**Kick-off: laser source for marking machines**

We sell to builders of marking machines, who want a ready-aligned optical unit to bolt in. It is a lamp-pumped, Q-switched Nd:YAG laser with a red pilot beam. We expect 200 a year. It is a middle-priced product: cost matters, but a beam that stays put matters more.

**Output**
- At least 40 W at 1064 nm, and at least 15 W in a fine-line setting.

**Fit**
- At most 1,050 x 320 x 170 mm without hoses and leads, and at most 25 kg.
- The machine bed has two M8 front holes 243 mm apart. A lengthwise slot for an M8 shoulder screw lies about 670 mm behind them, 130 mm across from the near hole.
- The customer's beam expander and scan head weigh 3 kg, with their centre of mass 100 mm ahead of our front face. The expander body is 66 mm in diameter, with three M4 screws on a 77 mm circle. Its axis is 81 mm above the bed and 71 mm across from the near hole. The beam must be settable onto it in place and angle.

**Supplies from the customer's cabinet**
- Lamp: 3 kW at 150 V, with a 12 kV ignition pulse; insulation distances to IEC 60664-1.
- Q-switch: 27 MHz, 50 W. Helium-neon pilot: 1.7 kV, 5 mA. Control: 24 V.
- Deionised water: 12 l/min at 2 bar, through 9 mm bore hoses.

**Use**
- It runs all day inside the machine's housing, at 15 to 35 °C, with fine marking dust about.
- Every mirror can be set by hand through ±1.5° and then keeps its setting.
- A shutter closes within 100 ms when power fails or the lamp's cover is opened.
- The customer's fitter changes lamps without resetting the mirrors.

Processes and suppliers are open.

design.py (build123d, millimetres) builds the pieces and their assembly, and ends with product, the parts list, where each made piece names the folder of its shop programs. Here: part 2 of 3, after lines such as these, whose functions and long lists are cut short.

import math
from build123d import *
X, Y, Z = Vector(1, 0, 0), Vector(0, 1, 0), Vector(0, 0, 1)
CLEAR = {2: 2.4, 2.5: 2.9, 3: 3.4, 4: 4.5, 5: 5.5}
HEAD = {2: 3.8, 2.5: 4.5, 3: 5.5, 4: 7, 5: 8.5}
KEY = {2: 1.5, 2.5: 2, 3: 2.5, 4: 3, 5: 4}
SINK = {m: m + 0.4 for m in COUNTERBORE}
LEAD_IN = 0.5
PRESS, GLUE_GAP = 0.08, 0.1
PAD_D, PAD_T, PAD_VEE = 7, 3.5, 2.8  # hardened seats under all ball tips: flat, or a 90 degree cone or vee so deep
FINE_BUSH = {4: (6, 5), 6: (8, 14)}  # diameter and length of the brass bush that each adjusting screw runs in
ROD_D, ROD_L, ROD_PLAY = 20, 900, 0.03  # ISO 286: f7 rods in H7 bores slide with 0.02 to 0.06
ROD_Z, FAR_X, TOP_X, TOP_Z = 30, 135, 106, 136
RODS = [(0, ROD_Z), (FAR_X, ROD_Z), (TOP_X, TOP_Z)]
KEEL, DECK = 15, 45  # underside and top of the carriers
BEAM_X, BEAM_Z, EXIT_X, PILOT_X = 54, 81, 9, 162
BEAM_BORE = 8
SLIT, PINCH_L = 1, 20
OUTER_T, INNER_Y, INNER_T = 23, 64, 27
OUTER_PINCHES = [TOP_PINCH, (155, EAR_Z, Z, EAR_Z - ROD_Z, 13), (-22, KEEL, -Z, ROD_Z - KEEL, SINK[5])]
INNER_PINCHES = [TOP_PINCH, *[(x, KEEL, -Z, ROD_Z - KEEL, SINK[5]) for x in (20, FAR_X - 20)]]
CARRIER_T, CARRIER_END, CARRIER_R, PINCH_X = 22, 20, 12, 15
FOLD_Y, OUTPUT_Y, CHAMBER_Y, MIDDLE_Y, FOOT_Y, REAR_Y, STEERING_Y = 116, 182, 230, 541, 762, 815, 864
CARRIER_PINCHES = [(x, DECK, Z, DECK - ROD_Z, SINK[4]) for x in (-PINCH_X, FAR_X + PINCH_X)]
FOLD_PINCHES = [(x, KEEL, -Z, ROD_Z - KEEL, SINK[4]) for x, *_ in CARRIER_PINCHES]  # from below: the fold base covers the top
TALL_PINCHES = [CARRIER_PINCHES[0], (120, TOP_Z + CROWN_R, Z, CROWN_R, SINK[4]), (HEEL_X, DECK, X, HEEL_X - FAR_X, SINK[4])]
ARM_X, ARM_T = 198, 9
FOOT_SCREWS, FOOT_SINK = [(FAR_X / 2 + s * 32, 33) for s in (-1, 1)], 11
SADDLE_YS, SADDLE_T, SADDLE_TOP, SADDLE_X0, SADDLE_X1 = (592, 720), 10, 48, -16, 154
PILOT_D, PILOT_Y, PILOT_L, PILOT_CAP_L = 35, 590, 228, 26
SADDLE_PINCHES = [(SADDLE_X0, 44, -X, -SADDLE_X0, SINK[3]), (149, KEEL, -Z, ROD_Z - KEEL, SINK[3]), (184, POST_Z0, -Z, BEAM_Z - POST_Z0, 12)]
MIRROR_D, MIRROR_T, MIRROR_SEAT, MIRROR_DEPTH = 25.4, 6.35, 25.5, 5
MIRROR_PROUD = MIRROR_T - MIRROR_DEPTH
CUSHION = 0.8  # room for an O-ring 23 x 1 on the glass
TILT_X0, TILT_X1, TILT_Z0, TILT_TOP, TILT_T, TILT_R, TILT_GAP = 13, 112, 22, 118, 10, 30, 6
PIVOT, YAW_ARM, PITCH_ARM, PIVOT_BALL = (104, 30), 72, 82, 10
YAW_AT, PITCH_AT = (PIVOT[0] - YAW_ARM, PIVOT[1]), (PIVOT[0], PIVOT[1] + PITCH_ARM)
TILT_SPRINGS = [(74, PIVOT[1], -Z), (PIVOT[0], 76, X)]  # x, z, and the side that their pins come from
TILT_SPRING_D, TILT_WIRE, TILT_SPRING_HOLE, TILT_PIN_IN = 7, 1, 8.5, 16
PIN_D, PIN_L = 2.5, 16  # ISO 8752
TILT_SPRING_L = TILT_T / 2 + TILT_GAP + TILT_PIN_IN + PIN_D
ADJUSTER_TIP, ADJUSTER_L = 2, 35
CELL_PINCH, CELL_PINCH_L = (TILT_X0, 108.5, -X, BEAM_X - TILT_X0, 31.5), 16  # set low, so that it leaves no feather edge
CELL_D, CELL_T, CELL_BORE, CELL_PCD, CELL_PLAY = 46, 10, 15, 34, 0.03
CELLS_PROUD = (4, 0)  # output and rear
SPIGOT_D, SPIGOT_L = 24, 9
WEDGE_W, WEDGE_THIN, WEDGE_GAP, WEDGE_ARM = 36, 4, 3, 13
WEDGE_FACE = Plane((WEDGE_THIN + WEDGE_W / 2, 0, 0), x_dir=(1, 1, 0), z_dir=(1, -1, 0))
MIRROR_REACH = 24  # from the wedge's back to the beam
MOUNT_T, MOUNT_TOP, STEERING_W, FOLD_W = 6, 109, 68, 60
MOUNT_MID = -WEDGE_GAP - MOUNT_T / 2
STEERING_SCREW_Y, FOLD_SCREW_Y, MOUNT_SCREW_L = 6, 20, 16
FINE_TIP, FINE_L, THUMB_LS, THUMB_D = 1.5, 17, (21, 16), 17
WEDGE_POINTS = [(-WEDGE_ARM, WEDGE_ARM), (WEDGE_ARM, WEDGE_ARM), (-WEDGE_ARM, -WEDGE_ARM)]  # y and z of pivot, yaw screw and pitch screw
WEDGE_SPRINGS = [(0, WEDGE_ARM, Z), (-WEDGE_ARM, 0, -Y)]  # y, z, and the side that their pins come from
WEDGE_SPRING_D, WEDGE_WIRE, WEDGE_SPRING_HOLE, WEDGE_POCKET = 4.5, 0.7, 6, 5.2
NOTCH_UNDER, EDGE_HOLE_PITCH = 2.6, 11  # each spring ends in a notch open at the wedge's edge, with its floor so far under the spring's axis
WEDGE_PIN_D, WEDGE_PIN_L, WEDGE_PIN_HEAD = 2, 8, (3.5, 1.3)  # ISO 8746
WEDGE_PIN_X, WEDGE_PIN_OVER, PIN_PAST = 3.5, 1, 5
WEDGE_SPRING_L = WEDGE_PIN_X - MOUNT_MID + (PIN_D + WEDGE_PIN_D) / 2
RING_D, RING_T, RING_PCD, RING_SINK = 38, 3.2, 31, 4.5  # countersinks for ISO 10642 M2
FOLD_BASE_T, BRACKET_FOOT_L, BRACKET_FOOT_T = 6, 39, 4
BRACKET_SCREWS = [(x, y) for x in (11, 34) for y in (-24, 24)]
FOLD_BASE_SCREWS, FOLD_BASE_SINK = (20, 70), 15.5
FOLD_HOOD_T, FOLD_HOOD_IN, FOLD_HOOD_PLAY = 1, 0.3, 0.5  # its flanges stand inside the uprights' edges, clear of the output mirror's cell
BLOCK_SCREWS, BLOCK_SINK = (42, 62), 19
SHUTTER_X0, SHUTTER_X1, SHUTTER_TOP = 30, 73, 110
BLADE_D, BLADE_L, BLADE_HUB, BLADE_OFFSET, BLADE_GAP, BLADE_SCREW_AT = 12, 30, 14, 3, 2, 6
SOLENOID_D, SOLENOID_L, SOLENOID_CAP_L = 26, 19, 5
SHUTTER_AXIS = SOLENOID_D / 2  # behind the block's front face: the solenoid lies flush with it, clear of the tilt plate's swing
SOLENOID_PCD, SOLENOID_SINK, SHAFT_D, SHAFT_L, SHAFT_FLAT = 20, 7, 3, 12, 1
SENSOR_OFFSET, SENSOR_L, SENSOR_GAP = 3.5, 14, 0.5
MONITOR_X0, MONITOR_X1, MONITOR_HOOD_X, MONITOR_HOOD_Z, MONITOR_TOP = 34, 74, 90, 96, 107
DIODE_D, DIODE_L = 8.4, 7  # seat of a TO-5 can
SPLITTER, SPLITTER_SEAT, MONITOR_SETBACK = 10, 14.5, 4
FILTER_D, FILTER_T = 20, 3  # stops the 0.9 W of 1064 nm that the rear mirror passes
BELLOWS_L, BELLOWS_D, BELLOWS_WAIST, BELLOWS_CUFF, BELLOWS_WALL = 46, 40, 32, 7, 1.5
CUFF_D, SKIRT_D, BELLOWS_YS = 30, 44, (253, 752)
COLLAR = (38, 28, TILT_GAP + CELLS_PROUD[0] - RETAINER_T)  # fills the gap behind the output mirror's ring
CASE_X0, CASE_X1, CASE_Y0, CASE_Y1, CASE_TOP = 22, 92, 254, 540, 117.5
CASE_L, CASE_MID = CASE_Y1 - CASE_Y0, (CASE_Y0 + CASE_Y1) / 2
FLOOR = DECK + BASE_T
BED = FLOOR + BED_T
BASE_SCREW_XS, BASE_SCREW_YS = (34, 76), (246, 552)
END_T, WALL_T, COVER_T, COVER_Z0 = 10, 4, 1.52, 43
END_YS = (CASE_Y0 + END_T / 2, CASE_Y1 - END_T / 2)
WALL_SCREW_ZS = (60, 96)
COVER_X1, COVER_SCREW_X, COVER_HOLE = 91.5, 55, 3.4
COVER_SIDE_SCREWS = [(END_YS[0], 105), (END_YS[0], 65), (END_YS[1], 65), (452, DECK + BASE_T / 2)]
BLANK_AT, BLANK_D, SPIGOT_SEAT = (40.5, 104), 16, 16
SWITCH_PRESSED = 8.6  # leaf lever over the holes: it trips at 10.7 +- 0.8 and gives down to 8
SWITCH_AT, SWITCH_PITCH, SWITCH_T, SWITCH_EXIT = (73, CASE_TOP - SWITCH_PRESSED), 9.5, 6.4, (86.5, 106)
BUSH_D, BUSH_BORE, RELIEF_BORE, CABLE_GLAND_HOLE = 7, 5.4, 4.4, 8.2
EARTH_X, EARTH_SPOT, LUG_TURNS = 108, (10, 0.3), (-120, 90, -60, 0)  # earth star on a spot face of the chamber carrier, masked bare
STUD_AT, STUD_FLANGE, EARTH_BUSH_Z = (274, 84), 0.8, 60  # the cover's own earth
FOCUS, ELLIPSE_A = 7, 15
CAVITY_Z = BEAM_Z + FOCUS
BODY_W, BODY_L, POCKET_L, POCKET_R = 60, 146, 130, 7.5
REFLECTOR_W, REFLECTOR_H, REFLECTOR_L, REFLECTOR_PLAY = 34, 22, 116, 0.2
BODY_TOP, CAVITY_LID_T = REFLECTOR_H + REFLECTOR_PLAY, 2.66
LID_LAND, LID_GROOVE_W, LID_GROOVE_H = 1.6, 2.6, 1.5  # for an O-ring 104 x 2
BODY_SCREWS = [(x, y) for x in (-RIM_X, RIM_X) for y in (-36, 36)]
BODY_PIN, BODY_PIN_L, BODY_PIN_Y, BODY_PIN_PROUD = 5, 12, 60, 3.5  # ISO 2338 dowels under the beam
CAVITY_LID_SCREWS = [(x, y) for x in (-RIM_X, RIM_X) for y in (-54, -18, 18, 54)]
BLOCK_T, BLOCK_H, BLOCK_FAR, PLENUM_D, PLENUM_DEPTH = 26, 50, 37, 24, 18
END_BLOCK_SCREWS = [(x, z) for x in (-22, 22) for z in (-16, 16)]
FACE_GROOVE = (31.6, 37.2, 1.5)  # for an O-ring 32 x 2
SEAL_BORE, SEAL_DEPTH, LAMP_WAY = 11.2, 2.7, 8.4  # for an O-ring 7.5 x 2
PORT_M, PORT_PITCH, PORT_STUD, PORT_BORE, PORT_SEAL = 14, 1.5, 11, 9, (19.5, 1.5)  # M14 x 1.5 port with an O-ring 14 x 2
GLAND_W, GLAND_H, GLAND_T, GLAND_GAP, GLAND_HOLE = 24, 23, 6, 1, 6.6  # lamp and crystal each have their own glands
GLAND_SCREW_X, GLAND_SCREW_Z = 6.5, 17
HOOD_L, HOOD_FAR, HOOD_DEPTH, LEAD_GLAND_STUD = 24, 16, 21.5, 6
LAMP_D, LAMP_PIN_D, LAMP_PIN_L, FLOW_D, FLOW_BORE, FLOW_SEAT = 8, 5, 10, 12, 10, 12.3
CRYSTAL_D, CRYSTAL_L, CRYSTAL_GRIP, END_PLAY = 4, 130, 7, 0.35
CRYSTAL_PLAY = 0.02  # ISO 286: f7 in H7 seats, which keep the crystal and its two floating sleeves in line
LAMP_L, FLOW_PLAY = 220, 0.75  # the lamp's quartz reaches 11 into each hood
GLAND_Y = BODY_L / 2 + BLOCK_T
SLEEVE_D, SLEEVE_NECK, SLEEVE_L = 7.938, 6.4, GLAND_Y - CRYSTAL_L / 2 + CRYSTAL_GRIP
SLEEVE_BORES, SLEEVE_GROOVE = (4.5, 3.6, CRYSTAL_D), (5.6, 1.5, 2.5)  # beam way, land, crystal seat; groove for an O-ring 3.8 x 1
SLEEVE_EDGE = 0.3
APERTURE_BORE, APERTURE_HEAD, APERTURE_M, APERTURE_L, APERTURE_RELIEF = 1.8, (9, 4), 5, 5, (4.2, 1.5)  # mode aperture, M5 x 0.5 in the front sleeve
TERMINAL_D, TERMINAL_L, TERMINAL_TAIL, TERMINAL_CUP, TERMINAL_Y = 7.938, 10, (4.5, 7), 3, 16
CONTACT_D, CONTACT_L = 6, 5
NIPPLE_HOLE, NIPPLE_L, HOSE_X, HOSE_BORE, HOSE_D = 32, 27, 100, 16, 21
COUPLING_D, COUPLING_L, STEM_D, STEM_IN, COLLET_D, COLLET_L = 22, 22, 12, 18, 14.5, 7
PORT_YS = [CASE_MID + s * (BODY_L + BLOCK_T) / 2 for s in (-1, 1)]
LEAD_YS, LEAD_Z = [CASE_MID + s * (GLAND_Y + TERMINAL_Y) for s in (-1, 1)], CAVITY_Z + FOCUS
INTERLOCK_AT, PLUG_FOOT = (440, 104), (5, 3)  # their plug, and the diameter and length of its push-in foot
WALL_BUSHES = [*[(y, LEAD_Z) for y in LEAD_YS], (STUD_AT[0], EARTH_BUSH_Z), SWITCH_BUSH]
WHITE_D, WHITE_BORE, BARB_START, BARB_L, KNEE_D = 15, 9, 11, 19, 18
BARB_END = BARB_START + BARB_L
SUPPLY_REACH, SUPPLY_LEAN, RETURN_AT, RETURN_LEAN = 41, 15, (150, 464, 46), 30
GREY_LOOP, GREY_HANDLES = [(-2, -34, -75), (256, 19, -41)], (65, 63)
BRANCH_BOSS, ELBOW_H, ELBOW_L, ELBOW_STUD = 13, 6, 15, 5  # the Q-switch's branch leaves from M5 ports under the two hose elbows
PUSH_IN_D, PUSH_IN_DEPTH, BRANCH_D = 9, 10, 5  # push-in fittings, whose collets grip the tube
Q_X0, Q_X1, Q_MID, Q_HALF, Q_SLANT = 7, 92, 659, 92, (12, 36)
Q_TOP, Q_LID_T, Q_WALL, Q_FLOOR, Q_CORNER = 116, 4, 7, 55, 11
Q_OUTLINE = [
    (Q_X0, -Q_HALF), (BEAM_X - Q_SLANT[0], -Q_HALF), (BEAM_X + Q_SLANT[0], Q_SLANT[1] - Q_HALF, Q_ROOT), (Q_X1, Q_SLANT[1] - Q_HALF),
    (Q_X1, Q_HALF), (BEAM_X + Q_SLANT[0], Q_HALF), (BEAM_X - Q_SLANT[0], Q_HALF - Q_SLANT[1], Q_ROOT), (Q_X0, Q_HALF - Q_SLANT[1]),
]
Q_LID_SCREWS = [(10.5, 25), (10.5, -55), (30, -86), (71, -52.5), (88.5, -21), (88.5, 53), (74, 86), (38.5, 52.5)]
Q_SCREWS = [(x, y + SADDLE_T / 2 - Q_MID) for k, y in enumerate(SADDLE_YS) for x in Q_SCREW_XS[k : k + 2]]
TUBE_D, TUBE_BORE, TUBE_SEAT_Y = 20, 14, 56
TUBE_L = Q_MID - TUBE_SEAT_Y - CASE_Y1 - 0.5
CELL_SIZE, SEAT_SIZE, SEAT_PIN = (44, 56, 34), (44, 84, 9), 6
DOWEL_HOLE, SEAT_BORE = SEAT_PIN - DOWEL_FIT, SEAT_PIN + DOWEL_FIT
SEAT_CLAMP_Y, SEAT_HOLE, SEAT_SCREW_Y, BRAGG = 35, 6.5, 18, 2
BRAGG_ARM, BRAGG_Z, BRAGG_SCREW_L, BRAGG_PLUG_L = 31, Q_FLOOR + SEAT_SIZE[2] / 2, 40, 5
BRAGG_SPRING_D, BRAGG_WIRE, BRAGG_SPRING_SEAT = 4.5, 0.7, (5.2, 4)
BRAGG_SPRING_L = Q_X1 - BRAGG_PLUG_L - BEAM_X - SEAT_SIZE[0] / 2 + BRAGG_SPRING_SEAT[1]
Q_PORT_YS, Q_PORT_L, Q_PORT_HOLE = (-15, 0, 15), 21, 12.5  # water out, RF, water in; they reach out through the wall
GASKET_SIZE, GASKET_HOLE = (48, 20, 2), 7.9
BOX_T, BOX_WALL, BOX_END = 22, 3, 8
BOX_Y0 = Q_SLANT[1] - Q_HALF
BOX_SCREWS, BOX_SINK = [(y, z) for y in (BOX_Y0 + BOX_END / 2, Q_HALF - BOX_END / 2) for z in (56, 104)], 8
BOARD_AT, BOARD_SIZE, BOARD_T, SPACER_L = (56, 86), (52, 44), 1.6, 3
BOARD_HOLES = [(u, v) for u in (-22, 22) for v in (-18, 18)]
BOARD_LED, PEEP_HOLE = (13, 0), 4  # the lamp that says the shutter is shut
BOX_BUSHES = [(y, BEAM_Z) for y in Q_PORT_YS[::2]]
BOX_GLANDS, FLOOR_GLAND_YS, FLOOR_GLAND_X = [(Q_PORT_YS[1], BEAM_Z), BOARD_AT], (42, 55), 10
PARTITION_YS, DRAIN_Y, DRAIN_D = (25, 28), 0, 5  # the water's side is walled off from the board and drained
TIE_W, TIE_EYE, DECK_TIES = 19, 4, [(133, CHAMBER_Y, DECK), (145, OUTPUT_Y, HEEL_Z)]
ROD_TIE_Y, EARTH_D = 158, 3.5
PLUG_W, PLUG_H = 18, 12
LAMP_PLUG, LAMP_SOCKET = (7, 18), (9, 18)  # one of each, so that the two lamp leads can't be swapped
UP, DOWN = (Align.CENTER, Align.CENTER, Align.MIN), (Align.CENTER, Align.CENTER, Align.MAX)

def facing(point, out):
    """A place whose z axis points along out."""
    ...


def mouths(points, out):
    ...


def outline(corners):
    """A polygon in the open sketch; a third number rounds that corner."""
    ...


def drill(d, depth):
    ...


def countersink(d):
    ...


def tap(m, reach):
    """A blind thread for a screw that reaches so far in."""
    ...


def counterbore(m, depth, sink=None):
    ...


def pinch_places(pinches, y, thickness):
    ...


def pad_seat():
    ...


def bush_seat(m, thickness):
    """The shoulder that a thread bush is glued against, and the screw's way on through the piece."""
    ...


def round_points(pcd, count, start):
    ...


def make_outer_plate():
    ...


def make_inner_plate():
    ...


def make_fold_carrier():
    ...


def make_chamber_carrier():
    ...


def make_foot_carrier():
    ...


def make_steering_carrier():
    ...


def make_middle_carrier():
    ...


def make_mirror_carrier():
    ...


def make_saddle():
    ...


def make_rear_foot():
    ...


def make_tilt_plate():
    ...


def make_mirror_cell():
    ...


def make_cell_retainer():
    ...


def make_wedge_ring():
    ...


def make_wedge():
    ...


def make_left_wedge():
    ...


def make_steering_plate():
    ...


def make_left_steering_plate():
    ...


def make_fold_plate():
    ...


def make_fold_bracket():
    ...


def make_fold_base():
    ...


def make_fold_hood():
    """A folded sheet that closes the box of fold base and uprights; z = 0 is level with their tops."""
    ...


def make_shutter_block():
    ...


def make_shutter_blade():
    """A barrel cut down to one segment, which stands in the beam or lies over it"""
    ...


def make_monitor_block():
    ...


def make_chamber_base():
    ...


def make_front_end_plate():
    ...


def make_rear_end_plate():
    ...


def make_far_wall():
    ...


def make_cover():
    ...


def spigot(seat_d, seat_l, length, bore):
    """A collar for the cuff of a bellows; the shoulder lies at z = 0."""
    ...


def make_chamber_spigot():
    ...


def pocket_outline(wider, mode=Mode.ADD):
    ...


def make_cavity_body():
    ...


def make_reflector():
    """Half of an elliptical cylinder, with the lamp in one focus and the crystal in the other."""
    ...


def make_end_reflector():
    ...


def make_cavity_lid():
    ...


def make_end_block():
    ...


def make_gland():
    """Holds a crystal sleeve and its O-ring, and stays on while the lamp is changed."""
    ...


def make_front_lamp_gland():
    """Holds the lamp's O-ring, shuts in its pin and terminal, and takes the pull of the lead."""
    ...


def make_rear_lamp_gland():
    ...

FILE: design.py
def make_crystal_sleeve():
    way, land, seat = SLEEVE_BORES
    groove_d, groove_w, groove_in = SLEEVE_GROOVE
    with BuildPart() as sleeve:
        Cylinder(SLEEVE_D / 2, SLEEVE_L, align=UP)
        chamfer(sleeve.edges().filter_by(GeomType.CIRCLE), SLEEVE_EDGE)
        Cylinder(SLEEVE_NECK / 2, GLAND_T, align=DOWN)
        Hole(land / 2)
        with mouths([(0, 0, -GLAND_T)], -Z):
            drill(way, GLAND_T + SLEEVE_L - 2 * CRYSTAL_GRIP)
            drill(APERTURE_M, APERTURE_L + 1)  # M5 x 0.5
        with Locations((0, 0, SLEEVE_L)):
            drill(seat, CRYSTAL_GRIP + END_PLAY)
            countersink(seat + 2 * SLEEVE_EDGE)
        with Locations((0, 0, SLEEVE_L - groove_in)):
            drill(groove_d, groove_w)
    return sleeve.part


def make_mode_aperture():
    """Stops the beam down for fine lines; it is changed or taken out by hand. The shoulder lies at z = 0."""
    with BuildPart() as aperture:
        with Locations((0, 0, APERTURE_L)):
            Cylinder(APERTURE_M / 2, APERTURE_L - APERTURE_RELIEF[1], align=DOWN)
        chamfer(aperture.edges().sort_by(Axis.Z)[-1], LEAD_IN)
        Cylinder(APERTURE_RELIEF[0] / 2, APERTURE_RELIEF[1], align=UP)
        Cylinder(APERTURE_HEAD[0] / 2, APERTURE_HEAD[1], align=DOWN)
        chamfer(aperture.edges().sort_by(Axis.Z)[0], LEAD_IN)
        Hole(APERTURE_BORE / 2)
    return aperture.part


def make_lamp_terminal():
    """A push-on socket that floats in its gland, with a solder cup for the lead."""
    with BuildPart() as terminal:
        Cylinder(TERMINAL_D / 2, TERMINAL_L)
        with Locations((0, 0, TERMINAL_L / 2 + TERMINAL_TAIL[1])):
            Cylinder(TERMINAL_TAIL[0] / 2, TERMINAL_TAIL[1], align=DOWN)
            drill(TERMINAL_CUP, TERMINAL_TAIL[1])
        with mouths([(0, -TERMINAL_D / 2, 0)], -Y):
            drill(CONTACT_D, TERMINAL_D)
    return terminal.part


# Q-switch housing, about its middle in y


def make_q_housing():
    with BuildPart() as housing:
        with BuildSketch(Plane.XY.offset(SADDLE_TOP)):
            outline(Q_OUTLINE)
        extrude(amount=Q_TOP - SADDLE_TOP)
        near, far, end, step = Q_X0 + Q_WALL, Q_X1 - Q_WALL, Q_HALF - 12, -BOX_Y0 - Q_WALL
        with BuildSketch(Plane.XY.offset(Q_FLOOR)):
            outline([
                (near, -end, Q_CORNER), (BEAM_X - 14, -end, Q_CORNER), (BEAM_X - 14, -step, 3), (far, -step, Q_CORNER),
                (far, step, Q_CORNER), (near, step, Q_CORNER),
            ])
        extrude(amount=Q_TOP, mode=Mode.SUBTRACT)
        for side in (-1, 1):
            with mouths([(BEAM_X, side * Q_HALF, BEAM_Z)], Y * side):
                drill(TUBE_D, Q_HALF - TUBE_SEAT_Y)
                drill(BEAM_BORE, Q_HALF - step)
        with mouths([(x, y, Q_TOP) for x, y in Q_LID_SCREWS], Z):
            tap(2.5, 7)
        with mouths([(x, y, SADDLE_TOP) for x, y in Q_SCREWS], -Z):
            tap(3, 6)
        with Locations((BEAM_X, 0, Q_FLOOR)):
            drill(DOWEL_HOLE, Q_FLOOR - SADDLE_TOP)
            with GridLocations(0, 2 * SEAT_CLAMP_Y, 1, 2):
                drill(SEAT_HOLE, Q_FLOOR - SADDLE_TOP)
        with mouths([(Q_X1, y, BEAM_Z) for y in Q_PORT_YS], X):
            drill(Q_PORT_HOLE, Q_WALL)
        with mouths([(Q_X1, -BRAGG_ARM, BRAGG_Z)], X):
            bush_seat(4, Q_WALL)
        with mouths([(Q_X1, BRAGG_ARM, BRAGG_Z)], X):
            drill(6, Q_WALL)  # M6
        with mouths([(Q_X1, y, z) for y, z in BOX_SCREWS], X):
            tap(3, 6)
        with mouths([(Q_X1, BOARD_AT[0] + u, BOARD_AT[1] + v) for u, v in BOARD_HOLES], X):
            tap(3, Q_WALL)
    return housing.part


def make_q_lid():
    with BuildPart() as lid:
        with BuildSketch():
            outline(Q_OUTLINE)
        extrude(amount=Q_LID_T)
        with mouths([(x, y, Q_LID_T) for x, y in Q_LID_SCREWS], Z):
            counterbore(2.5, Q_LID_T, 2.5)
    return lid.part


def make_q_seat():
    with BuildPart() as seat:
        with BuildSketch():
            RectangleRounded(*SEAT_SIZE[:2], 6)
        extrude(amount=SEAT_SIZE[2])
        Hole(SEAT_BORE / 2)
        with GridLocations(0, 2 * SEAT_CLAMP_Y, 1, 2):
            Hole(4 / 2)  # M4, clamped from under the housing
        with mouths([(SEAT_SIZE[0] / 2, -BRAGG_ARM, SEAT_SIZE[2] / 2)], X):
            pad_seat()
        with mouths([(SEAT_SIZE[0] / 2, BRAGG_ARM, SEAT_SIZE[2] / 2)], X):
            drill(*BRAGG_SPRING_SEAT)
        with mouths([(0, s * SEAT_SCREW_Y, 0) for s in (-1, 1)], -Z):
            counterbore(3, SEAT_SIZE[2])
    return seat.part


def make_side_box():
    length, height = Q_HALF - BOX_Y0, Q_TOP - SADDLE_TOP
    middle = ((Q_HALF + BOX_Y0) / 2, (Q_TOP + SADDLE_TOP) / 2)
    with BuildPart() as box:
        with BuildSketch(Plane.YZ), Locations(middle):
            Rectangle(length, height)
        extrude(amount=BOX_T)
        with BuildSketch(Plane.YZ):
            for start, end in ((BOX_Y0 + BOX_END, PARTITION_YS[0]), (PARTITION_YS[1], Q_HALF - BOX_END)):
                with Locations(((start + end) / 2, middle[1])):
                    RectangleRounded(end - start, height - 2 * BOX_WALL, 7)
        extrude(amount=BOX_T - BOX_WALL, mode=Mode.SUBTRACT)
        with mouths([(BOX_T, y, z) for y, z in BOX_SCREWS], X):
            counterbore(3, BOX_T, BOX_SINK)
        peep = (BOARD_AT[0] + BOARD_LED[0], BOARD_AT[1] + BOARD_LED[1])
        for spots, d in ((BOX_BUSHES, BUSH_D), (BOX_GLANDS, CABLE_GLAND_HOLE), ([peep], PEEP_HOLE), ([(-BRAGG_ARM, BRAGG_Z)], CLEAR[5])):
            with mouths([(BOX_T, y, z) for y, z in spots], X):
                drill(d, BOX_WALL)
        for ys, d in ((FLOOR_GLAND_YS, CABLE_GLAND_HOLE), ([DRAIN_Y], DRAIN_D)):
            with mouths([(FLOOR_GLAND_X, y, SADDLE_TOP) for y in ys], -Z):
                drill(d, BOX_WALL)
    return box.part


def make_port_gasket():
    """Keeps dust and water from the Q-switch, and gives as its ports swing"""
    with BuildPart() as gasket:
        Box(*GASKET_SIZE, align=UP)
        with Locations(*[(y, 0) for y in Q_PORT_YS]):
            Hole(GASKET_HOLE / 2)
    return gasket.part


def make_beam_tube():
    with BuildPart() as piece:
        Cylinder((TUBE_D - GLUE_GAP) / 2, TUBE_L, align=UP)
        chamfer(piece.edges().filter_by(GeomType.CIRCLE), LEAD_IN)
        Hole(TUBE_BORE / 2)
    return piece.part


def make_q_spigot():
    return spigot(TUBE_D - GLUE_GAP, Q_HALF - TUBE_SEAT_Y, SPIGOT_L, TUBE_BORE)


def make_driver_board():
    with BuildPart() as board:
        Box(*BOARD_SIZE, BOARD_T, align=UP)
        with Locations(*BOARD_HOLES):
            Hole(3.2 / 2)
    return board.part


def make_tilt_spring():
    return tube(TILT_SPRING_D, TILT_SPRING_D - 2 * TILT_WIRE, TILT_SPRING_L)


def make_wedge_spring():
    return tube(WEDGE_SPRING_D, WEDGE_SPRING_D - 2 * WEDGE_WIRE, WEDGE_SPRING_L)


def make_bragg_spring():
    return tube(BRAGG_SPRING_D, BRAGG_SPRING_D - 2 * BRAGG_WIRE, BRAGG_SPRING_L)


# Bought parts


def tube(d, bore, length):
    with BuildPart() as piece:
        Cylinder(d / 2, length, align=UP)
        Hole(bore / 2)
    return piece.part


def pin(d, length, edge=0.2):
    with BuildPart() as piece:
        Cylinder(d / 2, length, align=UP)
        chamfer(piece.edges().filter_by(GeomType.CIRCLE), edge)
    return piece.part


def socket(across, top, depth):
    with BuildSketch(Plane.XY.offset(top)) as hexagon:
        RegularPolygon(across / 2, 6, major_radius=False)
    extrude(hexagon.sketch, -depth, mode=Mode.SUBTRACT)


def cap_screw(m, length):
    with BuildPart() as screw:
        Cylinder(HEAD[m] / 2, m, align=UP)
        Cylinder(m / 2, length, align=DOWN)
        socket(KEY[m], m, 0.55 * m)
    return screw.part


def button_screw(m, length):
    with BuildPart() as screw:
        Cylinder(0.95 * m, 0.55 * m, align=UP)
        fillet(screw.edges().sort_by(Axis.Z)[-1], 0.48 * m)
        Cylinder(m / 2, length, align=DOWN)
        socket(m - 1, 0.55 * m, 0.35 * m)
    return screw.part


def countersunk_screw(m, length):
    with BuildPart() as screw:
        Cone(0, 1.12 * m, 1.12 * m, align=DOWN)
        Cylinder(m / 2, length, align=DOWN)
        socket(0.65 * m, 0, 0.4 * m)
    return screw.part


def make_earth_stud():
    with BuildPart() as stud:
        Cylinder(5.5 / 2, STUD_FLANGE, align=UP)
        Cylinder(4 / 2, 6, align=UP)
    return stud.part


def set_screw(m, length):
    with BuildPart() as screw:
        Cylinder(m / 2, length, align=DOWN)
        chamfer(screw.edges().sort_by(Axis.Z)[0], 0.12 * m)
        socket(m / 2, 0, m / 2)
    return screw.part


def o_ring(bore, cord):
    with BuildPart() as ring:
        Torus((bore + cord) / 2, cord / 2)
    return ring.part


def make_lid_seal():
    """An O-ring, as it lies in its groove."""
    with BuildSketch() as middle:
        pocket_outline(LID_LAND + LID_GROOVE_W / 2)
    path = middle.wire()
    with BuildPart() as ring:
        with BuildSketch(Plane(path @ 0, z_dir=path % 0)):
            Circle(1)
        sweep(path=path)
    return ring.part


def fine_screw(m, tip, length, knob=None):
    """An adjusting screw along +z from the centre of its ball tip; knob is a diameter and a height."""
    with BuildPart() as screw:
        with BuildSketch(Plane.XZ):
            outline([(0, tip / 2), (tip, tip / 2), (m / 2, m / 2), (m / 2, length), (0, length)])
        revolve()
        Sphere(tip)
        if knob:
            with Locations((0, 0, length)):
                Cylinder(knob[0] / 2, knob[1], align=UP)
            chamfer(screw.edges().filter_by(GeomType.CIRCLE).group_by(SortBy.RADIUS)[-1], 0.4)
        socket(m / 2, length + (knob[1] if knob else 0), 2)
    return screw.part


def fine_bush(m):
    return tube(FINE_BUSH[m][0], m, FINE_BUSH[m][1])


def make_flat_seat():
    with BuildPart() as pad:
        Cylinder(PAD_D / 2, PAD_T, align=DOWN)
    return pad.part


def make_cone_seat():
    with BuildPart() as pad:
        add(make_flat_seat())
        countersink(2 * PAD_VEE)
    return pad.part


def make_vee_seat():
    """The groove runs along x."""
    with BuildPart() as pad:
        add(make_flat_seat())
        with BuildSketch(Plane.YZ):
            outline([(-PAD_VEE, 0), (0, -PAD_VEE), (PAD_VEE, 0)])
        extrude(amount=PAD_D, both=True, mode=Mode.SUBTRACT)
    return pad.part


def make_wedge_pin():
    with BuildPart() as post:
        Cylinder(WEDGE_PIN_HEAD[0] / 2, WEDGE_PIN_HEAD[1], align=UP)
        fillet(post.edges().sort_by(Axis.Z)[-1], 1)
        Cylinder(WEDGE_PIN_D / 2, WEDGE_PIN_L, align=DOWN)
    return post.part


def hex_nut(m, across, height):
    with BuildPart() as nut:
        with BuildSketch():
            RegularPolygon(across / 2, 6, major_radius=False)
            Circle(m / 2, mode=Mode.SUBTRACT)
        extrude(amount=height)
    return nut.part


def make_pivot_ball():
    with BuildPart() as ball:
        Sphere(PIVOT_BALL / 2)
    return ball.part


def make_solenoid():
    with BuildPart() as case:
        Cylinder(SOLENOID_D / 2, SOLENOID_L, align=DOWN)
        chamfer(case.edges().filter_by(GeomType.CIRCLE), 0.6)
        Hole((SHAFT_D + 0.02) / 2)
        with PolarLocations(SOLENOID_PCD / 2, 2):
            drill(3, 6)
    return case.part


def make_solenoid_shaft():
    with BuildPart() as shaft:
        with Locations((0, 0, SHAFT_L)):
            Cylinder((SHAFT_D - 0.02) / 2, SHAFT_L + SOLENOID_L - 0.1, align=DOWN)
        with Locations((0, -SHAFT_FLAT, BLADE_GAP)):
            Box(SHAFT_D, SHAFT_D, SHAFT_L, align=(Align.CENTER, Align.MAX, Align.MIN), mode=Mode.SUBTRACT)
    return shaft.part


def make_pilot_laser():
    with BuildPart() as laser:
        Cylinder((PILOT_D - 0.04) / 2, PILOT_L, align=UP)
        chamfer(laser.edges().filter_by(GeomType.CIRCLE), 1)
        with Locations((0, 0, PILOT_L)):
            drill(6, 3)
    return laser.part


def make_lamp():
    with BuildPart() as lamp:
        Cylinder(LAMP_D / 2, LAMP_L)
        Cylinder(LAMP_PIN_D / 2, LAMP_L + 2 * LAMP_PIN_L)
        chamfer(lamp.edges().filter_by(GeomType.CIRCLE).filter_by(lambda rim: rim.radius > LAMP_PIN_D / 2 or abs(rim.arc_center.Z) > LAMP_L / 2 + 1), LEAD_IN)
    return lamp.part


def make_q_switch():
    width, length, _ = CELL_SIZE
    beam = BEAM_Z - Q_FLOOR - SEAT_SIZE[2]
    with BuildPart() as cell:
        Box(*CELL_SIZE, align=UP)
        with mouths([(0, length / 2, beam)], Y):
            drill(BEAM_BORE, length)
        with mouths([(width / 2, y, beam) for y in Q_PORT_YS], X):
            Cylinder(PUSH_IN_D / 2, Q_PORT_L, align=UP)
        with mouths([(width / 2 + Q_PORT_L, y, beam) for y in Q_PORT_YS[::2]], X):
            drill(BRANCH_D, PUSH_IN_DEPTH)
        with mouths([(0, s * SEAT_SCREW_Y, 0) for s in (-1, 1)], -Z):
            drill(3, 7)
    return cell.part


def make_cover_switch():
    """A subminiature switch about the line of its two holes, with its leaf lever pressed."""
    with BuildPart() as switch:
        with Locations((0, SWITCH_T / 2, -2.9)):
            Box(19.8, SWITCH_T, 10.2, align=UP)
            with GridLocations(8, 0, 3, 1):
                Box(0.5, 3.2, 3.3, align=DOWN)
        with BuildSketch(Plane.XZ.offset(-SWITCH_T / 2)):
            outline([(-9, 7), (-8, 7), (-8, 7.7), (8, SWITCH_PRESSED - 0.3), (8, SWITCH_PRESSED), (6, SWITCH_PRESSED), (-9, 8)])
        extrude(amount=1.8, both=True)
        with mouths([(s * SWITCH_PITCH / 2, 0, 0) for s in (-1, 1)], -Y):
            drill(CLEAR[2], SWITCH_T)
    return switch.part


def make_nipple():
    with BuildPart() as nipple:
        Cylinder(11, 1.5, align=UP)
        with BuildSketch():
            RegularPolygon(17 / 2, 6, major_radius=False)
        extrude(amount=8)
        Cylinder(HOSE_BORE / 2 + 0.1, NIPPLE_L, align=UP)
        chamfer(nipple.edges().sort_by(Axis.Z)[-1], 1)
        Cylinder(PORT_M / 2, PORT_STUD, align=DOWN)
        Hole(PORT_BORE / 2)
    return nipple.part


def make_supply_coupling():
    with BuildPart() as coupling:
        Cylinder(COUPLING_D / 2, COUPLING_L, align=UP)
        chamfer(coupling.edges().sort_by(Axis.Z)[-1], 2)
        Cylinder(PORT_M / 2, PORT_STUD, align=DOWN)
        socket(PORT_BORE - 1, COUPLING_L, COUPLING_L + PORT_STUD)
        with Locations((0, 0, COUPLING_L)):
            drill(STEM_D, STEM_IN)
            drill(COLLET_D, COLLET_L)
    return coupling.part


def make_coupling_collet():
    """Its jaws grip the stem until the rim is pressed; drawn without their slits"""
    with BuildPart() as collet:
        Cylinder(COLLET_D / 2, COLLET_L, align=DOWN)
        Cylinder(COLLET_D / 2, 2, align=UP)
        with Locations((0, 0, 2)):
            Cylinder(COUPLING_D / 2 - 2, 1.2, align=UP)
        Hole(STEM_D / 2 - 0.1)
    return collet.part


def make_elbow():
    with BuildPart() as elbow:
        Cylinder(PUSH_IN_D / 2 + 0.5, ELBOW_H + 5, align=UP)
        Cylinder(2.5, ELBOW_STUD, align=DOWN)
        with mouths([(ELBOW_L, 0, ELBOW_H)], X):
            Cylinder(PUSH_IN_D / 2, ELBOW_L, align=DOWN)
            drill(BRANCH_D, PUSH_IN_DEPTH - 1)
            drill(2.4, ELBOW_L)
        with Locations((0, 0, ELBOW_H + 1.5)):
            drill(2.8, ELBOW_H + 1.5 + ELBOW_STUD)
    return elbow.part


def knee(leg, reach):
    """The corner of a hose elbow: a leg along x, along z the barb for a white hose, and under it an M5 port."""
    with BuildPart() as elbow:
        Sphere(KNEE_D / 2 + 0.5)
        Cylinder(KNEE_D / 2 - 1, BARB_START, align=UP)
        Cylinder(WHITE_BORE / 2 + 0.1, BARB_END, align=UP)
        chamfer(elbow.edges().sort_by(Axis.Z)[-1], 0.6)
        Cylinder(6, BRANCH_BOSS, align=DOWN)
        with mouths([(0, 0, 0)], leg):
            Cylinder(KNEE_D / 2, reach, align=UP)
        drill(5, BRANCH_BOSS)
        with mouths([leg * reach], leg):
            drill(PORT_BORE, reach + 5)
        with Locations((0, 0, BARB_END)):
            drill(WHITE_BORE - 2, BARB_END)
    return elbow.part


def make_supply_elbow():
    with BuildPart() as elbow:
        add(knee(-X, BARB_START))
        with mouths([-X * BARB_START], -X):
            add(tube(STEM_D, PORT_BORE, SUPPLY_REACH - BARB_START - COUPLING_L + STEM_IN))
    return elbow.part


def make_return_elbow():
    with BuildPart() as elbow:
        add(knee(X, BARB_START))
        with mouths([X * BARB_START], X):
            add(tube(HOSE_BORE + 0.2, PORT_BORE, BARB_L))
    return elbow.part


def white_hose(arch):
    with BuildPart() as hose:
        with BuildLine(Plane.YZ) as path:
            Line((0, BARB_START), (0, BARB_END))
            Bezier((0, BARB_END), *arch)
        with BuildSketch(Plane.XY.offset(BARB_START)):
            Circle(WHITE_D / 2)
            Circle(WHITE_BORE / 2, mode=Mode.SUBTRACT)
        sweep(path=Wire(path.line.edges()))
    return hose.part


def make_grey_hose():
    end = Vector(RETURN_AT) + X * BARB_END - (HOSE_X, PORT_YS[0], CAVITY_Z)
    with BuildPart() as hose:
        with BuildLine() as path:
            Line((0, 0, 0), X * BARB_L)
            Bezier(X * BARB_L, X * (BARB_L + GREY_HANDLES[0]), *GREY_LOOP, end + X * GREY_HANDLES[1], end)
            Line(end, end - X * BARB_L)
        with BuildSketch(Plane.YZ):
            Circle(HOSE_D / 2)
            Circle(HOSE_BORE / 2, mode=Mode.SUBTRACT)
        sweep(path=path.wire())
    return hose.part


def clip(d, width):
    with BuildPart() as band:
        Cylinder(d / 2 + 0.7, width, align=UP)
        with Locations((d / 2 + 1.5, 0)):
            Box(3, 6, width, align=UP)
        Hole(d / 2 - 0.1)
    return band.part


def make_bellows():
    crest, waist, wall = BELLOWS_D / 2, BELLOWS_WAIST / 2, BELLOWS_WALL
    fold, skirt = (BELLOWS_L - BELLOWS_CUFF) / 6, SKIRT_D / 2
    folds = [(radius, BELLOWS_CUFF + k * fold, 2.5) for k, radius in enumerate([crest + 0.8, waist - 0.8] * 2 + [skirt], 1)]
    bore = SPIGOT_D / 2 - 0.3
    with BuildPart() as bellows:
        with BuildSketch(Plane.XZ):
            outline([
                (bore, 0), (CUFF_D / 2, 0), (CUFF_D / 2, BELLOWS_CUFF), *folds, (skirt, BELLOWS_L, 2.5), (bore, BELLOWS_L),
                (bore, BELLOWS_L - 5), (bore + wall, BELLOWS_L - 5), (bore + wall, BELLOWS_L - wall), (skirt - 1.4 * wall, BELLOWS_L - wall),
                *[(r - 1.4 * wall, z, 2) for r, z, _ in reversed(folds)], (bore, BELLOWS_CUFF),
            ])
        revolve()
    return bellows.part


def bush(d, bore=0):
    """A push-in cable bush, or without a bore a blanking plug; its retaining lip is drawn as an oversize"""
    with BuildPart() as piece:
        Cylinder(d / 2 + 1.2, 1.2, align=UP)
        fillet(piece.edges().sort_by(Axis.Z)[-1], 0.8)
        Cylinder(d / 2 + 0.1, 3, align=DOWN)
        if bore:
            Hole(bore / 2)
    return piece.part


def cable_gland(m, stud):
    with BuildPart() as gland:
        Cylinder(m / 2 + 1.2, 13, align=UP)
        fillet(gland.edges().sort_by(Axis.Z)[-1], 2)
        with BuildSketch():
            RegularPolygon((m + 3) / 2, 6, major_radius=False)
        extrude(amount=9)
        Cylinder(m / 2, stud, align=DOWN)
        Hole(5 / 2)
        drill(m - 3, stud)
    return gland.part


def make_tie_mount():
    with BuildPart() as mount:
        with BuildSketch():
            RectangleRounded(TIE_W, TIE_W, 1)
        extrude(amount=1)
        with BuildSketch(Plane.XY.offset(1)):
            Rectangle(TIE_W - 3, TIE_W - 3)
        with BuildSketch(Plane.XY.offset(2)):
            Rectangle(8, 8)
        loft()
        with mouths([(0, 0, TIE_EYE)], X):
            Cylinder(3, 3)
            Cylinder(1.9, 3, mode=Mode.SUBTRACT)
    return mount.part


def make_rod_tie():
    """A cable tie round a rod and the earth wire that lies on it."""
    with BuildPart() as tie:
        with BuildSketch():
            for band, mode in ((1, Mode.ADD), (0, Mode.SUBTRACT)):
                Circle((ROD_D - ROD_PLAY) / 2 + band, mode=mode)
                with Locations(((ROD_D + EARTH_D) / 2, 0)):
                    Circle(EARTH_D / 2 + 0.2 + band, mode=mode)
        extrude(amount=2, both=True)
        with Locations((ROD_D / 2 + EARTH_D + 3, 0)):
            Box(5, 7, 7)
    return tie.part


def make_ring_lug():
    with BuildPart() as lug:
        with BuildSketch():
            Circle(4)
            Rectangle(9, 4, align=(Align.MIN, Align.CENTER))
            Circle(2.15, mode=Mode.SUBTRACT)
        extrude(amount=0.8)
        with mouths([(7, 0, 2.4)], X):
            Cylinder(2.3, 7, align=UP)
    return lug.part


def make_power_socket():
    with BuildPart() as piece:
        add(pin(*LAMP_SOCKET, LEAD_IN))
        with Locations((0, 0, LAMP_SOCKET[1])):
            drill(LAMP_PLUG[0], LAMP_SOCKET[1] / 2)
    return piece.part


def plug(length):
    """A latching in-line connector along x; a mated pair is drawn as one"""
    with BuildPart() as piece:
        Box(length, PLUG_W - 3, PLUG_H - 2, align=UP)
        Box(length / 2, PLUG_W, PLUG_H, align=UP)
        chamfer(piece.edges().filter_by(Axis.X).group_by(Axis.Z)[-1], 1)
        with Locations((0, 0, PLUG_H)):
            Box(length / 3, 5, 2, align=UP)
    return piece.part


def make_interlock_plug():
    with BuildPart() as piece:
        add(plug(30))
        Cylinder((PLUG_FOOT[0] + PRESS) / 2, PLUG_FOOT[1], align=DOWN)
    return piece.part


if __name__ == "__main__":
    # Stations along the rods
    straight_ys, tall_ys, mirror_ys = (FOLD_Y, CHAMBER_Y, FOOT_Y, STEERING_Y), (OUTPUT_Y, MIDDLE_Y, REAR_Y), (OUTPUT_Y, REAR_Y)
    tilt_ys = [y - TILT_GAP - TILT_T for y in mirror_ys]
    fold_y, steering_y, shutter_y, monitor_y = (y + CARRIER_T / 2 for y in (FOLD_Y, STEERING_Y, OUTPUT_Y, REAR_Y))
    cells = [Pos(BEAM_X, y + CELL_T - proud, BEAM_Z) * Rot(90, 0, 0) for y, proud in zip(tilt_ys, CELLS_PROUD)]
    adjusters = [(x, y - TILT_GAP + lift, z) for y in mirror_ys for (x, z), lift in ((YAW_AT, ADJUSTER_TIP), (PITCH_AT, ADJUSTER_TIP * math.sqrt(2) - PAD_VEE))]

    # The four wedge mounts: place and hand
    mounts = [
        (Pos(EXIT_X - MIRROR_REACH, fold_y, BEAM_Z), 1),
        (Pos(BEAM_X + MIRROR_REACH, fold_y, BEAM_Z) * Rot(0, 0, 180), 1),
        (Pos(BEAM_X - MIRROR_REACH, steering_y, BEAM_Z), 1),
        (Pos(PILOT_X + MIRROR_REACH, steering_y, BEAM_Z), -1),
    ]

    def spot(mount, x, y, z):
        return (mount[0] * Pos(mount[1] * x, y, z)).position

    def way(mount, direction):
        return spot(mount, *direction) - mount[0].position

    seat_x = PAD_VEE - FINE_TIP * math.sqrt(2)
    pivots = [facing(spot(m, seat_x, *WEDGE_POINTS[0]), way(m, -X)) for m in mounts]
    tips = [facing(spot(m, *at), way(m, -X)) for m in mounts for at in ((-FINE_TIP, *WEDGE_POINTS[1]), (seat_x, *WEDGE_POINTS[2]))]
    cones, flats, vees = ([Plane(spot(m, 0, y, z), Z, way(m, -X)).location for m in mounts] for y, z in WEDGE_POINTS)
    tilt_flats, tilt_vees = ([Plane((x, y + TILT_T, z), Z, Y).location for y in tilt_ys] for x, z in (YAW_AT, PITCH_AT))
    slants = [Plane(spot(m, *WEDGE_FACE.origin), way(m, WEDGE_FACE.x_dir), way(m, WEDGE_FACE.z_dir)).location for m in mounts]

    blade_y = OUTPUT_Y + SHUTTER_AXIS
    shutter = Pos(SHUTTER_X0, blade_y, BEAM_Z) * Rot(0, 90, 0)
    cavity = Pos(BEAM_X, CASE_MID, CAVITY_Z)
    blocks = [cavity * Rot(turn, 0, 0) * Pos(0, -BODY_L / 2, 0) for turn in (0, 180)]
    sleeves = [facing((BEAM_X, CASE_MID + s * GLAND_Y, BEAM_Z), -Y * s) for s in (-1, 1)]
    terminals = [Pos(BEAM_X, y, LEAD_Z) * Rot(0, 90, 0) for y in LEAD_YS]
    glands = [cavity * Rot(0, 0, turn) * Pos(0, -GLAND_Y) for turn in (0, 180)]
    port_x, wall_x, box_x = BEAM_X + BLOCK_FAR, CASE_X1 + WALL_T, Q_X1 + BOX_T
    supply, back = Pos(port_x + SUPPLY_REACH, PORT_YS[1], CAVITY_Z) * Rot(-SUPPLY_LEAN, 0, 0), Pos(RETURN_AT) * Rot(-RETURN_LEAN, 0, 0)
    branches = [at * Plane((0, 0, -BRANCH_BOSS), Y, -Z).location for at in (back, supply)]
    q_seat = Pos(BEAM_X, Q_MID, Q_FLOOR)
    bragg_pad = facing((BEAM_X + SEAT_SIZE[0] / 2, Q_MID - BRAGG_ARM, BRAGG_Z), X)
    bragg_spring = facing((Q_X1 - BRAGG_PLUG_L, Q_MID + BRAGG_ARM, BRAGG_Z), -X)
    board = Pos(Q_X1 + SPACER_L, Q_MID + BOARD_AT[0], BOARD_AT[1]) * Plane.YZ.location
    bellows = [facing((BEAM_X, y, BEAM_Z), out) for y, out in zip(BELLOWS_YS, (-Y, Y))]
    star, lug_t = Pos(EARTH_X, CHAMBER_Y + CARRIER_T / 2, DECK - EARTH_SPOT[1]), 0.8
    star_lugs = [star * Pos(0, 0, k * lug_t) * Rot(0, 0, turn) for k, turn in enumerate(LUG_TURNS, 1)]
    stud = Plane((CASE_X0, *STUD_AT), -Z, X).location
    cable_glands = [facing((box_x, Q_MID + y, z), X) for y, z in BOX_GLANDS] + [Plane((Q_X1 + FLOOR_GLAND_X, Q_MID + y, SADDLE_TOP), X, -Z).location for y in FLOOR_GLAND_YS]
    base_screws = [Vector(x, y, FLOOR) for y in BASE_SCREW_YS for x in BASE_SCREW_XS]
    deck_ties = [Pos(x, y + CARRIER_T / 2, z) * Rot(0, 0, 90) for x, y, z in DECK_TIES]

    def placed(piece, places):
        return [place * piece for place in places]

    assembly = Compound(children=[
        Pos(0, INNER_Y) * make_inner_plate(),  # Inner plate-1
        Pos(0, 0) * make_outer_plate(),  # Outer plate-1
        *placed(pin(ROD_D - ROD_PLAY, ROD_L, 0.8), [facing((x, 0, z), Y) for x, z in RODS]),  # Rod
        *placed(cap_screw(5, PINCH_L), pinch_places(INNER_PINCHES, INNER_Y, INNER_T) + pinch_places(OUTER_PINCHES, 0, OUTER_T)),  # Plate screw
        Pos(0, FOLD_Y) * make_fold_carrier(),  # Fold carrier-1
        Pos(0, CHAMBER_Y) * make_chamber_carrier(),  # Chamber carrier-1
        Pos(0, MIDDLE_Y) * make_middle_carrier(),  # Middle carrier-1
        Pos(0, FOOT_Y) * make_foot_carrier(),  # Foot carrier-1
        Pos(0, STEERING_Y) * make_steering_carrier(),  # Steering carrier-1
        *placed(make_mirror_carrier(), [Pos(0, y) for y in mirror_ys]),  # Mirror carrier

        *placed(cap_screw(4, PINCH_L), [at for y in straight_ys for at in pinch_places(FOLD_PINCHES if y == FOLD_Y else CARRIER_PINCHES, y, CARRIER_T)]),  # Carrier screw
        *placed(cap_screw(4, PINCH_L), [at for y in tall_ys for at in pinch_places(TALL_PINCHES, y, CARRIER_T)]),  # Column screw
        Pos(FAR_X / 2, FOOT_Y) * make_rear_foot(),  # Rear foot-1
        *placed(cap_screw(5, PINCH_L), [facing((x, FOOT_Y + CARRIER_T - FOOT_SINK, z), Y) for x, z in FOOT_SCREWS]),  # Foot screw
        *placed(make_saddle(), [Pos(0, y) for y in SADDLE_YS]),  # Saddle
        *placed(cap_screw(3, PINCH_L), [at for y in SADDLE_YS for at in pinch_places(SADDLE_PINCHES, y, SADDLE_T)]),  # Saddle screw
        facing((PILOT_X, PILOT_Y, BEAM_Z), Y) * make_pilot_laser(),  # Pilot laser-1
        facing((PILOT_X, PILOT_Y, BEAM_Z), -Y) * pin(PILOT_D - 3, PILOT_CAP_L, 1.5),  # Pilot cap-1

        *placed(make_tilt_plate(), [Pos(0, y) for y in tilt_ys]),  # Tilt plate
        *placed(cap_screw(4, CELL_PINCH_L), [at for y in tilt_ys for at in pinch_places([CELL_PINCH], y, TILT_T)]),  # Cell pinch screw
        *placed(make_mirror_cell(), cells),  # Mirror cell
        cells[0] * Pos(0, 0, -MIRROR_PROUD) * pin(MIRROR_D, MIRROR_T),  # Output coupler-1
        cells[1] * Pos(0, 0, -MIRROR_PROUD) * pin(MIRROR_D, MIRROR_T),  # Rear mirror-1
        *placed(o_ring(23, 1), [at * Pos(0, 0, -MIRROR_PROUD - CUSHION / 2) for at in cells]),  # Cell cushion
        *placed(make_cell_retainer(), [at * Rot(0, 180, 0) for at in cells]),  # Cell retainer
        *placed(cap_screw(2.5, 12), [at * Pos(x, y, CELL_T - SINK[2.5]) for at in cells for x, y in round_points(CELL_PCD, 3, 90)]),  # Cell screw
        *placed(make_pivot_ball(), [Pos(PIVOT[0], y - TILT_GAP / 2, PIVOT[1]) for y in mirror_ys]),  # Pivot ball
        *placed(fine_bush(6), [facing((x, y, z), Y) for y in mirror_ys for x, z in (YAW_AT, PITCH_AT)]),  # Adjuster bush
        *placed(fine_screw(6, ADJUSTER_TIP, ADJUSTER_L, (12, 6)), [facing(at, Y) for at in adjusters]),  # Mirror adjuster
        *placed(hex_nut(6, 10, 3), [facing((x, y + CARRIER_T, z), Y) for y in mirror_ys for x, z in (YAW_AT, PITCH_AT)]),  # Lock nut
        *placed(make_tilt_spring(), tilt_springs := [facing((x, y + (TILT_T - PIN_D) / 2, z), Y) for y in tilt_ys for x, z, _ in TILT_SPRINGS]),  # Tilt spring
        *placed(pin(PIN_D, PIN_L), [facing(Vector(x, y + TILT_T / 2, z) - side * PIN_L / 2, side) for y in tilt_ys for x, z, side in TILT_SPRINGS]),  # Tilt pin
        *placed(pin(PIN_D, PIN_L), [facing(Vector(x, y + TILT_PIN_IN, z) - side * PIN_L / 2, side) for y in mirror_ys for x, z, side in TILT_SPRINGS]),  # Carrier pin

        Pos(0, fold_y, DECK) * make_fold_base(),  # Fold base-1
        *placed(cap_screw(4, PINCH_L), [facing((x, fold_y, KEEL + FOLD_BASE_SINK), -Z) for x in FOLD_BASE_SCREWS]),  # Fold base screw
        mounts[0][0] * make_fold_plate(),  # Fold plate-1
        mounts[1][0] * make_fold_bracket(),  # Fold bracket-1
        mounts[2][0] * make_steering_plate(),  # Steering plate-1
        mounts[3][0] * make_left_steering_plate(),  # Left steering plate-1
        *placed(cap_screw(3, MOUNT_SCREW_L), [facing(spot(mounts[0], MOUNT_MID, s * FOLD_SCREW_Y, DECK - BEAM_Z), -Z) for s in (-1, 1)]),  # Fold plate screw
        *placed(cap_screw(4, 10), [Pos(spot(mounts[1], x, y, DECK + FOLD_BASE_T + BRACKET_FOOT_T - BEAM_Z)) for x, y in BRACKET_SCREWS]),  # Bracket screw
        Pos(0, fold_y, MOUNT_TOP) * make_fold_hood(),  # Fold hood-1
        *placed(button_screw(2.5, 8), [Pos(spot(m, MOUNT_MID, EDGE_HOLE_PITCH, MOUNT_TOP + FOLD_HOOD_T - BEAM_Z)) for m in mounts[:2]]),  # Fold hood screw
        *placed(cap_screw(3, MOUNT_SCREW_L), [facing(spot(m, MOUNT_MID, s * STEERING_SCREW_Y, DECK - ARM_T - BEAM_Z), -Z) for m in mounts[2:] for s in (-1, 1)]),  # Steering screw
        *placed(make_wedge(), [at for at, _ in mounts[:3]]),  # Wedge
        mounts[3][0] * make_left_wedge(),  # Left wedge-1
        *placed(pin(MIRROR_D, MIRROR_T), [at * Pos(0, 0, -MIRROR_DEPTH) for at in slants]),  # Wedge mirror
        *placed(o_ring(23, 1), [at * Pos(0, 0, MIRROR_PROUD + CUSHION / 2) for at in slants]),  # Wedge cushion
        *placed(make_wedge_ring(), slants),  # Wedge ring
        *placed(countersunk_screw(2, 8), [at * Pos(x, y, RING_T) for at in slants for x, y in round_points(RING_PCD, 2, 0)]),  # Ring screw
        *placed(make_cone_seat(), cones),  # Cone seat
        *placed(make_vee_seat(), vees + tilt_vees),  # Vee seat
        *placed(make_flat_seat(), [*flats, *tilt_flats, bragg_pad]),  # Flat seat
        *placed(fine_bush(4), [*[facing(spot(m, -WEDGE_GAP, y, z), way(m, -X)) for m in mounts for y, z in WEDGE_POINTS[1:]], facing((Q_X1, Q_MID - BRAGG_ARM, BRAGG_Z), -X)]),  # Fine bush
        *placed(fine_screw(4, FINE_TIP, FINE_L - 2), pivots),  # Pivot screw
        *placed(fine_screw(4, FINE_TIP, FINE_L), tips[:4]),  # Fold adjuster
        *placed(fine_screw(4, FINE_TIP, THUMB_LS[0], (THUMB_D, 2.5)), tips[4::2]),  # Long thumb screw
        *placed(fine_screw(4, FINE_TIP, THUMB_LS[1], (THUMB_D, 2.5)), tips[5::2]),  # Short thumb screw
        *placed(make_wedge_spring(), wedge_springs := [facing(spot(m, MOUNT_MID - PIN_D / 2, y, z), way(m, X)) for m in mounts for y, z, _ in WEDGE_SPRINGS]),  # Wedge spring
        *placed(pin(PIN_D, PIN_L), [facing(spot(m, MOUNT_MID, y, z) - way(m, side) * PIN_PAST, way(m, side)) for m in mounts for y, z, side in WEDGE_SPRINGS]),  # Mount pin
        *placed(make_wedge_pin(), [facing(spot(m, WEDGE_PIN_X, y, z) + way(m, side) * WEDGE_PIN_OVER, way(m, side)) for m in mounts for y, z, side in WEDGE_SPRINGS]),  # Wedge pin

        Pos(0, OUTPUT_Y) * make_shutter_block(),  # Shutter block-1
        facing((BEAM_X, OUTPUT_Y, BEAM_Z), -Y) * tube(*COLLAR),  # Dust collar-1
        Pos(0, REAR_Y) * make_monitor_block(),  # Monitor block-1
        *placed(cap_screw(4, PINCH_L), [facing((x, y, KEEL + BLOCK_SINK), -Z) for y in (shutter_y, monitor_y) for x in BLOCK_SCREWS]),  # Block screw
        shutter * make_solenoid(),  # Solenoid-1
        shutter * Pos(0, 0, -SOLENOID_L - SOLENOID_CAP_L) * pin(SOLENOID_D - 2, SOLENOID_CAP_L, 1),  # Solenoid cap-1
        shutter * make_solenoid_shaft(),  # Solenoid shaft-1
        *placed(cap_screw(3, 40), [facing((SHUTTER_X1 - SOLENOID_SINK, blade_y, BEAM_Z + s * SOLENOID_PCD / 2), X) for s in (-1, 1)]),  # Solenoid screw
        shutter * Pos(0, 0, BLADE_GAP) * make_shutter_blade(),  # Shutter blade-1
        shutter * facing((0, -SHAFT_FLAT - 4, BLADE_GAP + BLADE_SCREW_AT), -Y) * set_screw(2.5, 4),  # Blade set screw-1
        shutter * Pos(0, SENSOR_OFFSET, BLADE_GAP + BLADE_L + SENSOR_GAP) * pin(5, SENSOR_L),  # Shutter sensor-1
        shutter * Pos(0, SENSOR_OFFSET, SHUTTER_X1 - SHUTTER_X0) * hex_nut(5, 8, 2.5),  # Sensor nut-1
        facing((MONITOR_X1, monitor_y, BEAM_Z), -X) * pin(DIODE_D - 0.15, DIODE_L),  # Photodiode-1
        Pos(BEAM_X, monitor_y, BEAM_Z) * Box(SPLITTER, SPLITTER, SPLITTER),  # Beam splitter-1
        facing((BEAM_X, REAR_Y + CARRIER_T, BEAM_Z), -Y) * pin(FILTER_D, FILTER_T),  # Infrared stop-1
        *placed(make_bellows(), bellows),  # Bellows
        *placed(clip(CUFF_D, 3), [Plane(at.position, -Z, out).location * Pos(0, 0, 1.5) for at, out in zip(bellows, (-Y, Y))]),  # Bellows clip

        Pos(0, CASE_MID, DECK) * make_chamber_base(),  # Chamber base-1
        *placed(cap_screw(4, 12), [Pos(at + Z * lug_t * (at == base_screws[1])) for at in base_screws]),  # Base screw
        *placed(tube(8, 4.3, lug_t), [star, Pos(base_screws[1])]),  # Serrated washer
        star * Pos(0, 0, 5 * lug_t) * tube(9, 4.3, lug_t),  # Earth lock washer-1
        star * Pos(0, 0, 6 * lug_t) * cap_screw(4, 16),  # Earth screw-1
        Pos(0, CASE_Y0) * make_front_end_plate(),  # Front end plate-1
        Pos(0, CASE_Y1 - END_T) * make_rear_end_plate(),  # Rear end plate-1
        *placed(cap_screw(4, 16), [facing((x, y, DECK), -Z) for y in END_YS for x in BASE_SCREW_XS]),  # End plate screw
        Pos(CASE_X1, CASE_MID) * make_far_wall(),  # Far wall-1
        *placed(button_screw(3, 12), [facing((wall_x, y, z), X) for y in END_YS for z in WALL_SCREW_ZS]),  # Wall screw
        Pos(0, CASE_MID) * make_cover(),  # Cover-1
        stud * make_earth_stud(),  # Earth stud-1
        stud * tube(11, 6.4, STUD_FLANGE),  # Earth washer-1
        stud * Pos(0, 0, STUD_FLANGE + lug_t) * hex_nut(4, 7, 3.2),  # Earth nut-1
        *placed(button_screw(2.5, 8), [Pos(COVER_SCREW_X, y, CASE_TOP + COVER_T) for y in END_YS] + [facing((CASE_X0 - COVER_T, y, z), -X) for y, z in COVER_SIDE_SCREWS]),  # Cover screw
        facing((BEAM_X, CASE_Y0, BEAM_Z), -Y) * make_chamber_spigot(),  # Chamber spigot-1
        facing((BLANK_AT[0], CASE_Y0, BLANK_AT[1]), -Y) * bush(BLANK_D),  # Blanking plug-1
        facing((SWITCH_EXIT[0], CASE_Y0, SWITCH_EXIT[1]), -Y) * bush(BUSH_D, RELIEF_BORE),  # Switch grommet-1
        *placed(bush(BUSH_D, BUSH_BORE), [facing((wall_x, y, z), X) for y, z in WALL_BUSHES]),  # Wall grommet
        *placed(cable_gland(8, 8), cable_glands),  # Cable gland
        *placed(hex_nut(8, 11, 4), [at * Pos(0, 0, -BOX_WALL - 4) for at in cable_glands]),  # Cable gland nut
        *placed(make_cover_switch(), switches := [Pos(SWITCH_AT[0], CASE_Y0 + END_T, SWITCH_AT[1]), Pos(SWITCH_AT[0], CASE_Y1 - END_T, SWITCH_AT[1]) * Rot(0, 0, 180)]),  # Cover switch
        *placed(cap_screw(2, 16), [at * facing((s * SWITCH_PITCH / 2, SWITCH_T, 0), Y) for at in switches for s in (-1, 1)]),  # Switch screw

        cavity * make_cavity_body(),  # Cavity body-1
        *placed(pin(BODY_PIN, BODY_PIN_L, LEAD_IN), [Pos(BEAM_X, CASE_MID + s * BODY_PIN_Y, BED + BODY_PIN_PROUD - BODY_PIN_L) for s in (-1, 1)]),  # Body dowel
        *placed(cap_screw(4, 65), [cavity * Pos(x, y, BODY_TOP + CAVITY_LID_T) for x, y in BODY_SCREWS]),  # Body screw
        *placed(make_reflector(), [cavity, cavity * Rot(0, 180, 0)]),  # Reflector
        *placed(make_end_reflector(), [cavity * Pos(0, s * REFLECTOR_L / 2) * Rot(-90 * s, 0, 0) for s in (-1, 1)]),  # End reflector
        cavity * Pos(0, 0, BODY_TOP - LID_GROOVE_H / 2) * make_lid_seal(),  # Lid seal-1
        cavity * Pos(0, 0, BODY_TOP) * make_cavity_lid(),  # Cavity lid-1
        *placed(button_screw(3, 12), [cavity * Pos(x, y, BODY_TOP + CAVITY_LID_T) for x, y in CAVITY_LID_SCREWS]),  # Cavity lid screw
        *placed(tube(FLOW_D, FLOW_BORE, BODY_L - 2 * FLOW_PLAY), [cavity * facing((0, FLOW_PLAY - BODY_L / 2, s * FOCUS), Y) for s in (-1, 1)]),  # Flow tube
        *placed(make_end_block(), blocks),  # End block
        *placed(o_ring(32, 2), [at * facing((0, -FACE_GROOVE[2] / 2, 0), Y) for at in blocks]),  # Block seal
        *placed(cap_screw(4, 35), [at * facing((x, -BLOCK_T, z), -Y) for at in blocks for x, z in END_BLOCK_SCREWS]),  # End block screw
        facing((BEAM_X, CASE_MID - CRYSTAL_L / 2, BEAM_Z), Y) * pin(CRYSTAL_D - CRYSTAL_PLAY, CRYSTAL_L, 0.05),  # Crystal-1
        *placed(make_crystal_sleeve(), sleeves),  # Crystal sleeve
        *placed(o_ring(3.8, 1), [at * Pos(0, 0, SLEEVE_L - SLEEVE_GROOVE[2] - SLEEVE_GROOVE[1] / 2) for at in sleeves]),  # Crystal seal
        cavity * facing((0, 0, FOCUS), Y) * make_lamp(),  # Arc lamp-1
        *placed(o_ring(7.5, 2), [at * facing((0, SEAL_DEPTH / 2 - BLOCK_T, s * FOCUS), Y) for at in blocks for s in (-1, 1)]),  # Gland seal
        *placed(make_gland(), glands),  # Gland
        *placed(cap_screw(3, 10), [at * facing((s * GLAND_SCREW_X, SINK[3] - GLAND_T, -GLAND_SCREW_Z), -Y) for at in glands for s in (-1, 1)]),  # Gland screw
        sleeves[0] * Pos(0, 0, -GLAND_T) * make_mode_aperture(),  # Mode aperture-1
        cavity * Pos(0, -GLAND_Y) * make_front_lamp_gland(),  # Front lamp gland-1
        cavity * Pos(0, GLAND_Y) * make_rear_lamp_gland(),  # Rear lamp gland-1
        *placed(cap_screw(3, 30), [at * facing((s * GLAND_SCREW_X, SINK[3] - HOOD_L, GLAND_SCREW_Z), -Y) for at in glands for s in (-1, 1)]),  # Hood screw
        *placed(make_lamp_terminal(), terminals),  # Lamp terminal
        *placed(tube(CONTACT_D - 0.05, LAMP_PIN_D - 0.2, CONTACT_L), [facing((BEAM_X, y - CONTACT_L / 2, LEAD_Z), Y) for y in LEAD_YS]),  # Contact sleeve
        *placed(cable_gland(10, LEAD_GLAND_STUD), [at * Pos(0, 0, HOOD_FAR) for at in terminals]),  # Lead gland
        facing((port_x, PORT_YS[0], CAVITY_Z), X) * make_nipple(),  # Hose nipple-1
        facing((port_x, PORT_YS[1], CAVITY_Z), X) * make_supply_coupling(),  # Supply coupling-1
